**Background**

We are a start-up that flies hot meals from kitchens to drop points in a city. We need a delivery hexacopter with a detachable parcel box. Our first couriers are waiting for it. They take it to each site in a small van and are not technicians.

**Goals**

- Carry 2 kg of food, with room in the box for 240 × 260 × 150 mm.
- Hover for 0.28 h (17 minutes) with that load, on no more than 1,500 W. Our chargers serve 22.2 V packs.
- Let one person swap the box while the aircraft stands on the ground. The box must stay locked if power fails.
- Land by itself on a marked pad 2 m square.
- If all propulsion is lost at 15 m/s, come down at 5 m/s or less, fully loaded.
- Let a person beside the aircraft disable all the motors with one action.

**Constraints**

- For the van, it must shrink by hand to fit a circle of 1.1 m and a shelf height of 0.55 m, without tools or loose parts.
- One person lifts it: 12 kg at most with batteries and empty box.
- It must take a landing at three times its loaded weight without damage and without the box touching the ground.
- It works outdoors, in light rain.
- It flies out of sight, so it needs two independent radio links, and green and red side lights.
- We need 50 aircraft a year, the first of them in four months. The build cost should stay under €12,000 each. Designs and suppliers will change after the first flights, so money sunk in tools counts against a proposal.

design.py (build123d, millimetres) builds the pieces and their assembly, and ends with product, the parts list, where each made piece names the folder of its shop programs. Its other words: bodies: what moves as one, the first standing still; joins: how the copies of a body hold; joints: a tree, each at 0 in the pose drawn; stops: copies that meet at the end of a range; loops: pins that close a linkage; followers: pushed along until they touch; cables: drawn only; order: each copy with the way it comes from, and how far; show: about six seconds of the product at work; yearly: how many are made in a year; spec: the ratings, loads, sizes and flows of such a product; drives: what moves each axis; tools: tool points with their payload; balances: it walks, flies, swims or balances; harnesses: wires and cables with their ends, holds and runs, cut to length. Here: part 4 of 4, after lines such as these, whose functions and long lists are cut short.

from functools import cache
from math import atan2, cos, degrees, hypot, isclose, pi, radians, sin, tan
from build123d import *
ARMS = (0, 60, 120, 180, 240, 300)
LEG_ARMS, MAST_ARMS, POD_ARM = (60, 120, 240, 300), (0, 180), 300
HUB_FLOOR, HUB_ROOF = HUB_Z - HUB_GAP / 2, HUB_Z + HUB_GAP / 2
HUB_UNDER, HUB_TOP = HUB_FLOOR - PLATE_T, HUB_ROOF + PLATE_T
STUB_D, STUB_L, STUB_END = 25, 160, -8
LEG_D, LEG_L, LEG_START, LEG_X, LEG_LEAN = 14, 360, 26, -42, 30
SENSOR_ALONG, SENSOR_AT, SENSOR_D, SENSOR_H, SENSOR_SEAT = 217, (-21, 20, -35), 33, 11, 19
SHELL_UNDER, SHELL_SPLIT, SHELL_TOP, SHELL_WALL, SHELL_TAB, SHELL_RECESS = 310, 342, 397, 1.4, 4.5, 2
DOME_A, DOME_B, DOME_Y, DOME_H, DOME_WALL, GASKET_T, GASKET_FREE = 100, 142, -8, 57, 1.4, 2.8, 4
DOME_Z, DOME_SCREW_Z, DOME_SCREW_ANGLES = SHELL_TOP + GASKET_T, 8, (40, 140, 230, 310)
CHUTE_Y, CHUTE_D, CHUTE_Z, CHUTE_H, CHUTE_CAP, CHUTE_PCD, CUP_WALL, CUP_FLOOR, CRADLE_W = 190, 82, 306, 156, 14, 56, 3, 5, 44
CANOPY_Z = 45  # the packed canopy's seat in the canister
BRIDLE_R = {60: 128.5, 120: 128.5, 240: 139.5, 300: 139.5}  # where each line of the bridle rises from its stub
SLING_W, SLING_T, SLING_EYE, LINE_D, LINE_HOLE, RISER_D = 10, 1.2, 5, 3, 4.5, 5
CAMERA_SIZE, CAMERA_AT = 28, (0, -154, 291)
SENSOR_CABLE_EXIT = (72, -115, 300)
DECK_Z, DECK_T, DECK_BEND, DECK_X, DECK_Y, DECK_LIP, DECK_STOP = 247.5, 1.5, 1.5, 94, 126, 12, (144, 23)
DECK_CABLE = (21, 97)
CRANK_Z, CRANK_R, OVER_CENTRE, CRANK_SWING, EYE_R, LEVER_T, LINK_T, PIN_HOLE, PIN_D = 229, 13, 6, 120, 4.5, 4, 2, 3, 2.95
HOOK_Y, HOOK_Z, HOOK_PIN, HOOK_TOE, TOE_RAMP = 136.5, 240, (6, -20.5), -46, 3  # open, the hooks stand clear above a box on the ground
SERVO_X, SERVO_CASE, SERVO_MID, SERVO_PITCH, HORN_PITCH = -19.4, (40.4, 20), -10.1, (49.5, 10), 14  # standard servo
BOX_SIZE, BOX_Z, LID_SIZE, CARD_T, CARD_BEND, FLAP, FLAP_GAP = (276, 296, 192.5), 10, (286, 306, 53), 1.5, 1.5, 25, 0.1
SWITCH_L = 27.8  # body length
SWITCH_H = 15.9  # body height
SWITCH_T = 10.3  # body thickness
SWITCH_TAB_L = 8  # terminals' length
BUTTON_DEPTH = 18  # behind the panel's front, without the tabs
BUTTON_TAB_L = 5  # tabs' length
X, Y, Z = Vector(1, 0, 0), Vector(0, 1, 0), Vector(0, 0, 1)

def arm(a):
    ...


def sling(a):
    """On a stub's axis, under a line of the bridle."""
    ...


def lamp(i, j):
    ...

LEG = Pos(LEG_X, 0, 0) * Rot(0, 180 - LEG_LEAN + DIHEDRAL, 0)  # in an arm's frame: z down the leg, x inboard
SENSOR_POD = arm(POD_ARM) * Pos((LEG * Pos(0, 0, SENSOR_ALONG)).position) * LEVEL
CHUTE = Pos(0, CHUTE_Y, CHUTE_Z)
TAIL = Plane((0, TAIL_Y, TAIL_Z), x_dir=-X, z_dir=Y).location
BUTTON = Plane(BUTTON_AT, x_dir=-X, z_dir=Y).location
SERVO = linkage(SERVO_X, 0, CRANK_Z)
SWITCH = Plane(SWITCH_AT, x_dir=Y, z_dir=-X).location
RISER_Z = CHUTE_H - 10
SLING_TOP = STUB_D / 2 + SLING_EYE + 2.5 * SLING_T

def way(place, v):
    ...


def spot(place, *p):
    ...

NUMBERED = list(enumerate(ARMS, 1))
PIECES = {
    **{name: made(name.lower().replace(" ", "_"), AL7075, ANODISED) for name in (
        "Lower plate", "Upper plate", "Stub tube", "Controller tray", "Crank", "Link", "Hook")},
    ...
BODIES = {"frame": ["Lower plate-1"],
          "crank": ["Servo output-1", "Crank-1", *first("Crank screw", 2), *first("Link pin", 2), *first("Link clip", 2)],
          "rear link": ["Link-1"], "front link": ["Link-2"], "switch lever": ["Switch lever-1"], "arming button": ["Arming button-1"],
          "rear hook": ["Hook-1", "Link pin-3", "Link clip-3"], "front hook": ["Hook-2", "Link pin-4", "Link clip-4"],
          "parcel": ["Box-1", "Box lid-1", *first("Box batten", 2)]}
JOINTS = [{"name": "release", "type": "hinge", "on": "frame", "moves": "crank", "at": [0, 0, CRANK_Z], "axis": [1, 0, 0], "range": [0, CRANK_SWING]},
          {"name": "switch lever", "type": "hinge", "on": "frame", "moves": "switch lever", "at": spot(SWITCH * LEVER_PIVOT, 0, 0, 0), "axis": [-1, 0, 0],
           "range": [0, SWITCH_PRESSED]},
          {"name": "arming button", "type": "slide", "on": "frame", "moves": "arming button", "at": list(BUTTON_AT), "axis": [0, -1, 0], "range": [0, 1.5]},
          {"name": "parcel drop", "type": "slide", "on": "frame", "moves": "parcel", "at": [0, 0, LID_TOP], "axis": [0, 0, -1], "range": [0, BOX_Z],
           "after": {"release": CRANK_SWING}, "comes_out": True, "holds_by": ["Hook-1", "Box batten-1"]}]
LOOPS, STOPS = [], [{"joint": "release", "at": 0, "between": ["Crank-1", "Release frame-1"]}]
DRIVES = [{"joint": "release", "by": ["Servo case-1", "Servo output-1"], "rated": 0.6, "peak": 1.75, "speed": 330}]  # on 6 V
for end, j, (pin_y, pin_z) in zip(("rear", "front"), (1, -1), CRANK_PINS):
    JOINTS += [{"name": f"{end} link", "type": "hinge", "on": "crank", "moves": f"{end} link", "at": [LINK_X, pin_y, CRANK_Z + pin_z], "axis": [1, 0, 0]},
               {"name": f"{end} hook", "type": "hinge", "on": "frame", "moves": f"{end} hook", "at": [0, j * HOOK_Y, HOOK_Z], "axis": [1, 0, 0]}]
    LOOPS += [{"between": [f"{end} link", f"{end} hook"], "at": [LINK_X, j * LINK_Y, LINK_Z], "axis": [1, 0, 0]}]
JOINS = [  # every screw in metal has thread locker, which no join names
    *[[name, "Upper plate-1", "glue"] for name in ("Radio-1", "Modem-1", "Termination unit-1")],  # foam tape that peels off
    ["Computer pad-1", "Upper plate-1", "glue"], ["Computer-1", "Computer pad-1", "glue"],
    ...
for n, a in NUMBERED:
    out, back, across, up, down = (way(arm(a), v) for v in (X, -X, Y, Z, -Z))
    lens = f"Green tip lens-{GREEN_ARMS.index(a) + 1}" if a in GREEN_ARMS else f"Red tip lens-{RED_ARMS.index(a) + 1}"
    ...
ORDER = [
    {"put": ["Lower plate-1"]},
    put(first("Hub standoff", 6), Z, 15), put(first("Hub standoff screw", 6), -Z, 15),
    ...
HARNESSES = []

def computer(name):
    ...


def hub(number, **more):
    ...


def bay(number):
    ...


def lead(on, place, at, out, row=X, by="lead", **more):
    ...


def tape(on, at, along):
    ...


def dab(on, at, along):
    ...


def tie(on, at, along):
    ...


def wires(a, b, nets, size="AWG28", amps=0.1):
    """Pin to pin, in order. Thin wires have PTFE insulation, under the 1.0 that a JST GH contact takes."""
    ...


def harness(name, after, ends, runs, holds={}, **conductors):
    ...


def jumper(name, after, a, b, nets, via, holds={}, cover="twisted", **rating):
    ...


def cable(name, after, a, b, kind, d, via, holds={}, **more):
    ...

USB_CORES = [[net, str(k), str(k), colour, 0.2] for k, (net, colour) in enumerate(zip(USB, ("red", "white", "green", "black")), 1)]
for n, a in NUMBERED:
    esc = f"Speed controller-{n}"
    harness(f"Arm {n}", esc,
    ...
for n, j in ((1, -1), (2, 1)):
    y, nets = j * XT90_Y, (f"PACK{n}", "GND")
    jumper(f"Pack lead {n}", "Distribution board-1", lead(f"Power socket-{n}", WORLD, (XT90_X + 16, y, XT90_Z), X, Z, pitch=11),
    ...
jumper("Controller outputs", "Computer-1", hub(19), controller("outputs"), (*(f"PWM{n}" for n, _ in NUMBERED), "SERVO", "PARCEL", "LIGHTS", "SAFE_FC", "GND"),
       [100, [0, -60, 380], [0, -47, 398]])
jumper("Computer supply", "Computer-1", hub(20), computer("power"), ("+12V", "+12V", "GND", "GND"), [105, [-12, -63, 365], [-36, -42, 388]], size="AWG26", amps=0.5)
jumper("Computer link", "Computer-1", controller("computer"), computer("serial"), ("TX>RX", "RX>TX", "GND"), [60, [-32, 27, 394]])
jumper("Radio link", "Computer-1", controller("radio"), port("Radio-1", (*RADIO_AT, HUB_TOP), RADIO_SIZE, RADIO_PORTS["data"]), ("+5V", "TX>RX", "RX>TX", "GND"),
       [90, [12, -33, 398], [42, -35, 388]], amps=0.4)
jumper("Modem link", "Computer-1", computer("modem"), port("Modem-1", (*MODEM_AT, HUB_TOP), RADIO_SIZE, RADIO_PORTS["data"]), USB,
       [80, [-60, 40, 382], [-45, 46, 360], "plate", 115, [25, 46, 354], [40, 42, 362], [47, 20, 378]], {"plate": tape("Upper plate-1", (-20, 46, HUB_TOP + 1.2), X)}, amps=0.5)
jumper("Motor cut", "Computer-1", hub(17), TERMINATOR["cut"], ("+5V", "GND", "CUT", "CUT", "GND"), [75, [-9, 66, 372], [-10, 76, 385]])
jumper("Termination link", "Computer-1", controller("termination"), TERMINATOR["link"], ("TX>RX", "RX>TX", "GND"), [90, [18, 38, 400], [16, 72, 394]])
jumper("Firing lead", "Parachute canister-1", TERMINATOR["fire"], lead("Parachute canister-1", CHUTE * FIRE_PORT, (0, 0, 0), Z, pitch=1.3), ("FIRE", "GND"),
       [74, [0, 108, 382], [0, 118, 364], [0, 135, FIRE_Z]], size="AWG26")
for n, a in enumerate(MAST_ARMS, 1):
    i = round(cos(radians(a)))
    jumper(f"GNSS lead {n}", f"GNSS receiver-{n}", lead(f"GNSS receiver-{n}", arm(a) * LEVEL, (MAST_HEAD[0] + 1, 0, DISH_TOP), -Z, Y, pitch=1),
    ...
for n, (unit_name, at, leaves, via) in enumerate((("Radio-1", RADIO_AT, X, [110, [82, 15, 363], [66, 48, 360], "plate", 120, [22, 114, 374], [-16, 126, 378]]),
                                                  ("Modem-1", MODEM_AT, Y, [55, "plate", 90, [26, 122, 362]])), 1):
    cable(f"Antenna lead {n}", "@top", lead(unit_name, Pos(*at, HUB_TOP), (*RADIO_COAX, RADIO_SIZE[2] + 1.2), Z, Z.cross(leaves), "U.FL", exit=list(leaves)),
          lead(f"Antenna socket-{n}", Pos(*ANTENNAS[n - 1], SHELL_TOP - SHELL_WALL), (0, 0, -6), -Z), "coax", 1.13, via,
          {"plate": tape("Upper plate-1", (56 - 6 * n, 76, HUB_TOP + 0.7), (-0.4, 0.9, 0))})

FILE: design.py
cable("Camera lead", "@bay", lead("Camera-1", Pos(CAMERA_AT), (0, CAMERA_SIZE / 2, 0), Y, by="mould"), computer("camera"), "4x0.08 screened cable", 2.8,
      [100, [-2, -116, 292], [-19, -98, 312], "plate", 125, [-30, -80, 386], [-56, -42, 394]], {"plate": dab("Upper plate-1", (-23.3, -96, HUB_ROOF), Z)}, cores=USB_CORES)
DOWN_LEG = arm(POD_ARM) * LEG

cable("Sensor lead", "@bay", lead("Landing sensor-1", SENSOR_POD * Pos(SENSOR_AT), (0, 0, SENSOR_H), Z, by="mould"),
      {**computer("sensor"), "fitted_in_place": True}, "4x0.08 screened cable", 2.8,
      [76, spot(SENSOR_POD, *SENSOR_AT[:2], 0), "leg", 71, "knee", 106, spot(DOWN_LEG, 3, 14, 52), spot(arm(POD_ARM), -50, 15, -26), "lobe", 53,
       "hood", 105, [48, -95, 298], [22, -95, 314], "plate", 165, [5, -85, 385], [-62, -42, 398]],
      {**{name: tie(f"Leg-{LEG_ARMS.index(POD_ARM) + 1}", spot(DOWN_LEG, 0, LEG_D / 2 + 1.5, z), way(DOWN_LEG, Z)) for name, z in (("leg", 160), ("knee", 90))},
       "lobe": tape("Lower shell-1", spot(arm(POD_ARM), -74, 5, -21.3), way(arm(POD_ARM) * Rot(0, -10, 10), X)),
       "hood": dab("Bay hood-1", Vector(SENSOR_CABLE_EXIT) - 2.4 * X, Y), "plate": dab("Upper plate-1", (23.3, -96, HUB_ROOF), Z)}, cores=USB_CORES)

jumper("Bay lead", "@bay", hub(18), bay(1), ("VBAY", "GND", "SERVO", "PARCEL", "LIGHTS", "SAFE"),
       [55, [12, 72, 346], [21, 88, 332], "plate", 110, [*DECK_CABLE, DECK_Z], [24, 88, 239], "deck", 60, [34, 54, 228], [41, 46, 217]],
       {"plate": dab("Lower plate-1", (23, 92, HUB_UNDER), Z), "deck": tape("Battery deck-1", (30, 70, DECK_Z - 2), Y)}, size="AWG24", amps=0.8)

harness("Release", "Bay board-1",
        {"servo": lead("Servo case-1", SERVO, (SERVO_MID + SERVO_CASE[0] / 2, 0, -23), X, Y, pitch=1.4), "drive": bay(2), "input": bay(3),
         "com": lead("Parcel switch-1", SWITCH, (-9, -SWITCH_H / 2 - SWITCH_TAB_L, SWITCH_T / 2), -Y, X, "solder"),
         "no": lead("Parcel switch-1", SWITCH, (SWITCH_L / 2 + SWITCH_TAB_L, -1.5, SWITCH_T / 2), X, Z, "solder")},
        [["servo", 75, [-40, 32, 236], [-24, 44, 242], "frame"], ["com", 35, [-19, 48, 241], "frame"], ["no", 90, [-23, 92, 227], [-28, 70, 235], [-22, 48, 242], "frame"],
         ["frame", 90, [18, 38, 238], [24, 12, 220], [31, -3, 217], "drive"], ["frame", 70, [20, 41, 238], [30, 28, 222], "input"]],
        {"frame": tape("Release frame-1", (-1, 44, DECK_Z - 3.8), X)},
        wires=wires("drive", "servo", ("SERVO", "+6V", "GND"), "AWG24", 1.5)
        + [["PARCEL", "input.1", "no.1", "AWG28 yellow PTFE", 0.01], ["GND", "input.3", "com.1", "AWG28 black PTFE", 0.01]])

for name, j, sockets in (("Front lamps", -1, {"Lamp board-1": 4, "Lamp board-2": 5}), ("Rear lamps", 1, {"Lamp board-3": 6, "Lamp board-4": 7, "Tail board-1": 8})):
    places, ends = [lamp(-1, j), lamp(1, j), TAIL], {}
    for k, (board, number) in enumerate(sockets.items()):
        ends |= {f"lamp{k}": {"board": board, "ref": "J1", "out": way(places[k], -Z)}, f"plug{k}": bay(number)}
    runs = [["lamp0", 60, "far", 102, "near", 70, [72, j * 134, 247], "deck"], ["lamp1", 60, [88, j * 134, 246], "deck"],
            *[["deck", 92, [(47, 67, 56, 74, 65)[number - 4], j * 52, 220], f"plug{k}"] for k, number in enumerate(sockets.values())],
            *[["lamp2", 65, [12, 150, 252], "near"]] * (j > 0)]
    harness(name, "@hood", ends, runs,
            {"far": tape("Battery deck-1", (-55, j * (DECK_Y + 1), DECK_Z + 7), X), "near": tape("Battery deck-1", (45, j * (DECK_Y + 1.3), DECK_Z + 7), X),
             "deck": tape("Battery deck-1", (79, j * 103, DECK_Z - 1.5), Y)},
            wires=[wire for k in range(len(sockets)) for wire in wires(f"plug{k}", f"lamp{k}", ("+6V_L", "LAMP"), amps=0.1)])

jumper("Arming lead", "@hood", lead("Arming switch-1", BUTTON, (0, 0, -BUTTON_DEPTH - BUTTON_TAB_L), -Z, X, "solder", pitch=5), bay(9), ("SAFE", "GND"),
       [90, [62, 128, 240], [70, 100, 232], "deck", 75, [86, 45, 232], [82, 24, 218]], {"deck": tape("Battery deck-1", (88, 66, DECK_Z - 1), Y)})


# The bridle: four aramid lines of 8 kN rise from the slings, through holes sealed with silicone, and lie in the dome's seam under
# tear-off tape. They meet the riser behind the dome; their spare length is packed with the canopy, so the aircraft hangs level.
def bridle_line(a):
    x, y = BRIDLE_R[a] * cos(radians(a)), BRIDLE_R[a] * sin(radians(a))
    half_x, half_y, z = DOME_A + LINE_D, DOME_B + LINE_D, SHELL_TOP + LINE_D * (0.6 if y > 0 else 1.6)
    start = degrees(atan2((y - DOME_Y) / half_y, abs(x) / half_x)) + 4
    count = round((88 - start) / 6)
    turns = [radians(start + (88 - start) * k / count) for k in range(count + 1)]
    seam = [[x / abs(x) * half_x * cos(t), DOME_Y + half_y * sin(t), z] for t in turns]
    along = [[-x / abs(x) * half_x * sin(t), half_y * cos(t), 0] for t in turns]
    return [["frame", spot(sling(a), 0, 0, SLING_TOP), [0, 0, 1]], ["frame", [x, y, SHELL_TOP - 4], [0, 0, 1]],
            *[["frame", at, list(Vector(v).normalized())] for at, v in zip(seam, along)]]


CABLES = [*[{"d": LINE_D, "finish": "black fabric", "through": bridle_line(a)} for a in LEG_ARMS],
          {"d": RISER_D, "finish": "black fabric", "through": [
              ["frame", [0, DOME_Y + DOME_B + RISER_D, DOME_Z], [0, 0, 1]], ["frame", spot(CHUTE, 0, -CHUTE_D / 2 - RISER_D, RISER_Z - 12), [0, 0, 1]],
              ["frame", spot(CHUTE, 0, 2 - CHUTE_D / 2, RISER_Z), [0, 1, 0]]]}]


def spin(turns):
    return {f"rotor {n}": 360 * turns for n, _ in NUMBERED}


def full_travel(kind):
    return {joint["name"]: joint["range"][1] for joint in JOINTS if joint["name"].startswith(kind)}


product = {
    "name": "Delivery hexacopter with parcel box",
    "yearly": 50,
    "pieces": PIECES, "bodies": BODIES, "joins": JOINS, "joints": JOINTS, "loops": LOOPS, "stops": STOPS, "drives": DRIVES,
    "followers": [{"joint": "switch lever", "between": ["Switch lever-1", "Box lid-1"], "toward": 1}],
    "order": ORDER, "harnesses": HARNESSES, "cables": CABLES,
    "tools": [{"on": "Box-1", "at": [0, 0, BOX_Z + BOX_SIZE[2] / 2], "payload_kg": 2}],
    "balances": True,
    "show": [{"light": True, "seconds": 0.3},
             {"move": spin(6), "seconds": 2, "steady": True},
             {"move": {"release": CRANK_SWING}, "seconds": 0.8},
             {"move": {"parcel drop": BOX_Z}, "seconds": 0.4},
             {"move": spin(9), "seconds": 1, "steady": True},
             {"move": full_travel("lock"), "seconds": 0.8},
             {"move": full_travel("fold"), "seconds": 1.2}],
    "spec": {"grams": 9000 + 500,  # the aircraft with batteries, and an estimate for the empty box
             "volts": 22.2, "watts": 1500, "run_hours": 0.28,  # in hover with 2 kg
             "loads": [*[{"on": f"Hook-{n}", "newtons": 40, "way": [0, 0, -1], "at": [0, j * HOOK_Y, HOOK_Z + HOOK_TOE]} for n, j in ((1, 1), (2, -1))],
                       *[{"on": f"Stub tube-{ARMS.index(a) + 1}", "newtons": 1430 / 4, "way": [0, 0, 1], "at": spot(sling(a), 0, 0, -STUB_D / 2)}
                         for a in LEG_ARMS],  # the canopy opens at 15 m/s
                       {"on": "Parachute canister-1", "newtons": 200, "way": [0, 0, -1], "at": spot(CHUTE, 0, 0, CANOPY_Z)}]},  # the launcher's recoil
}
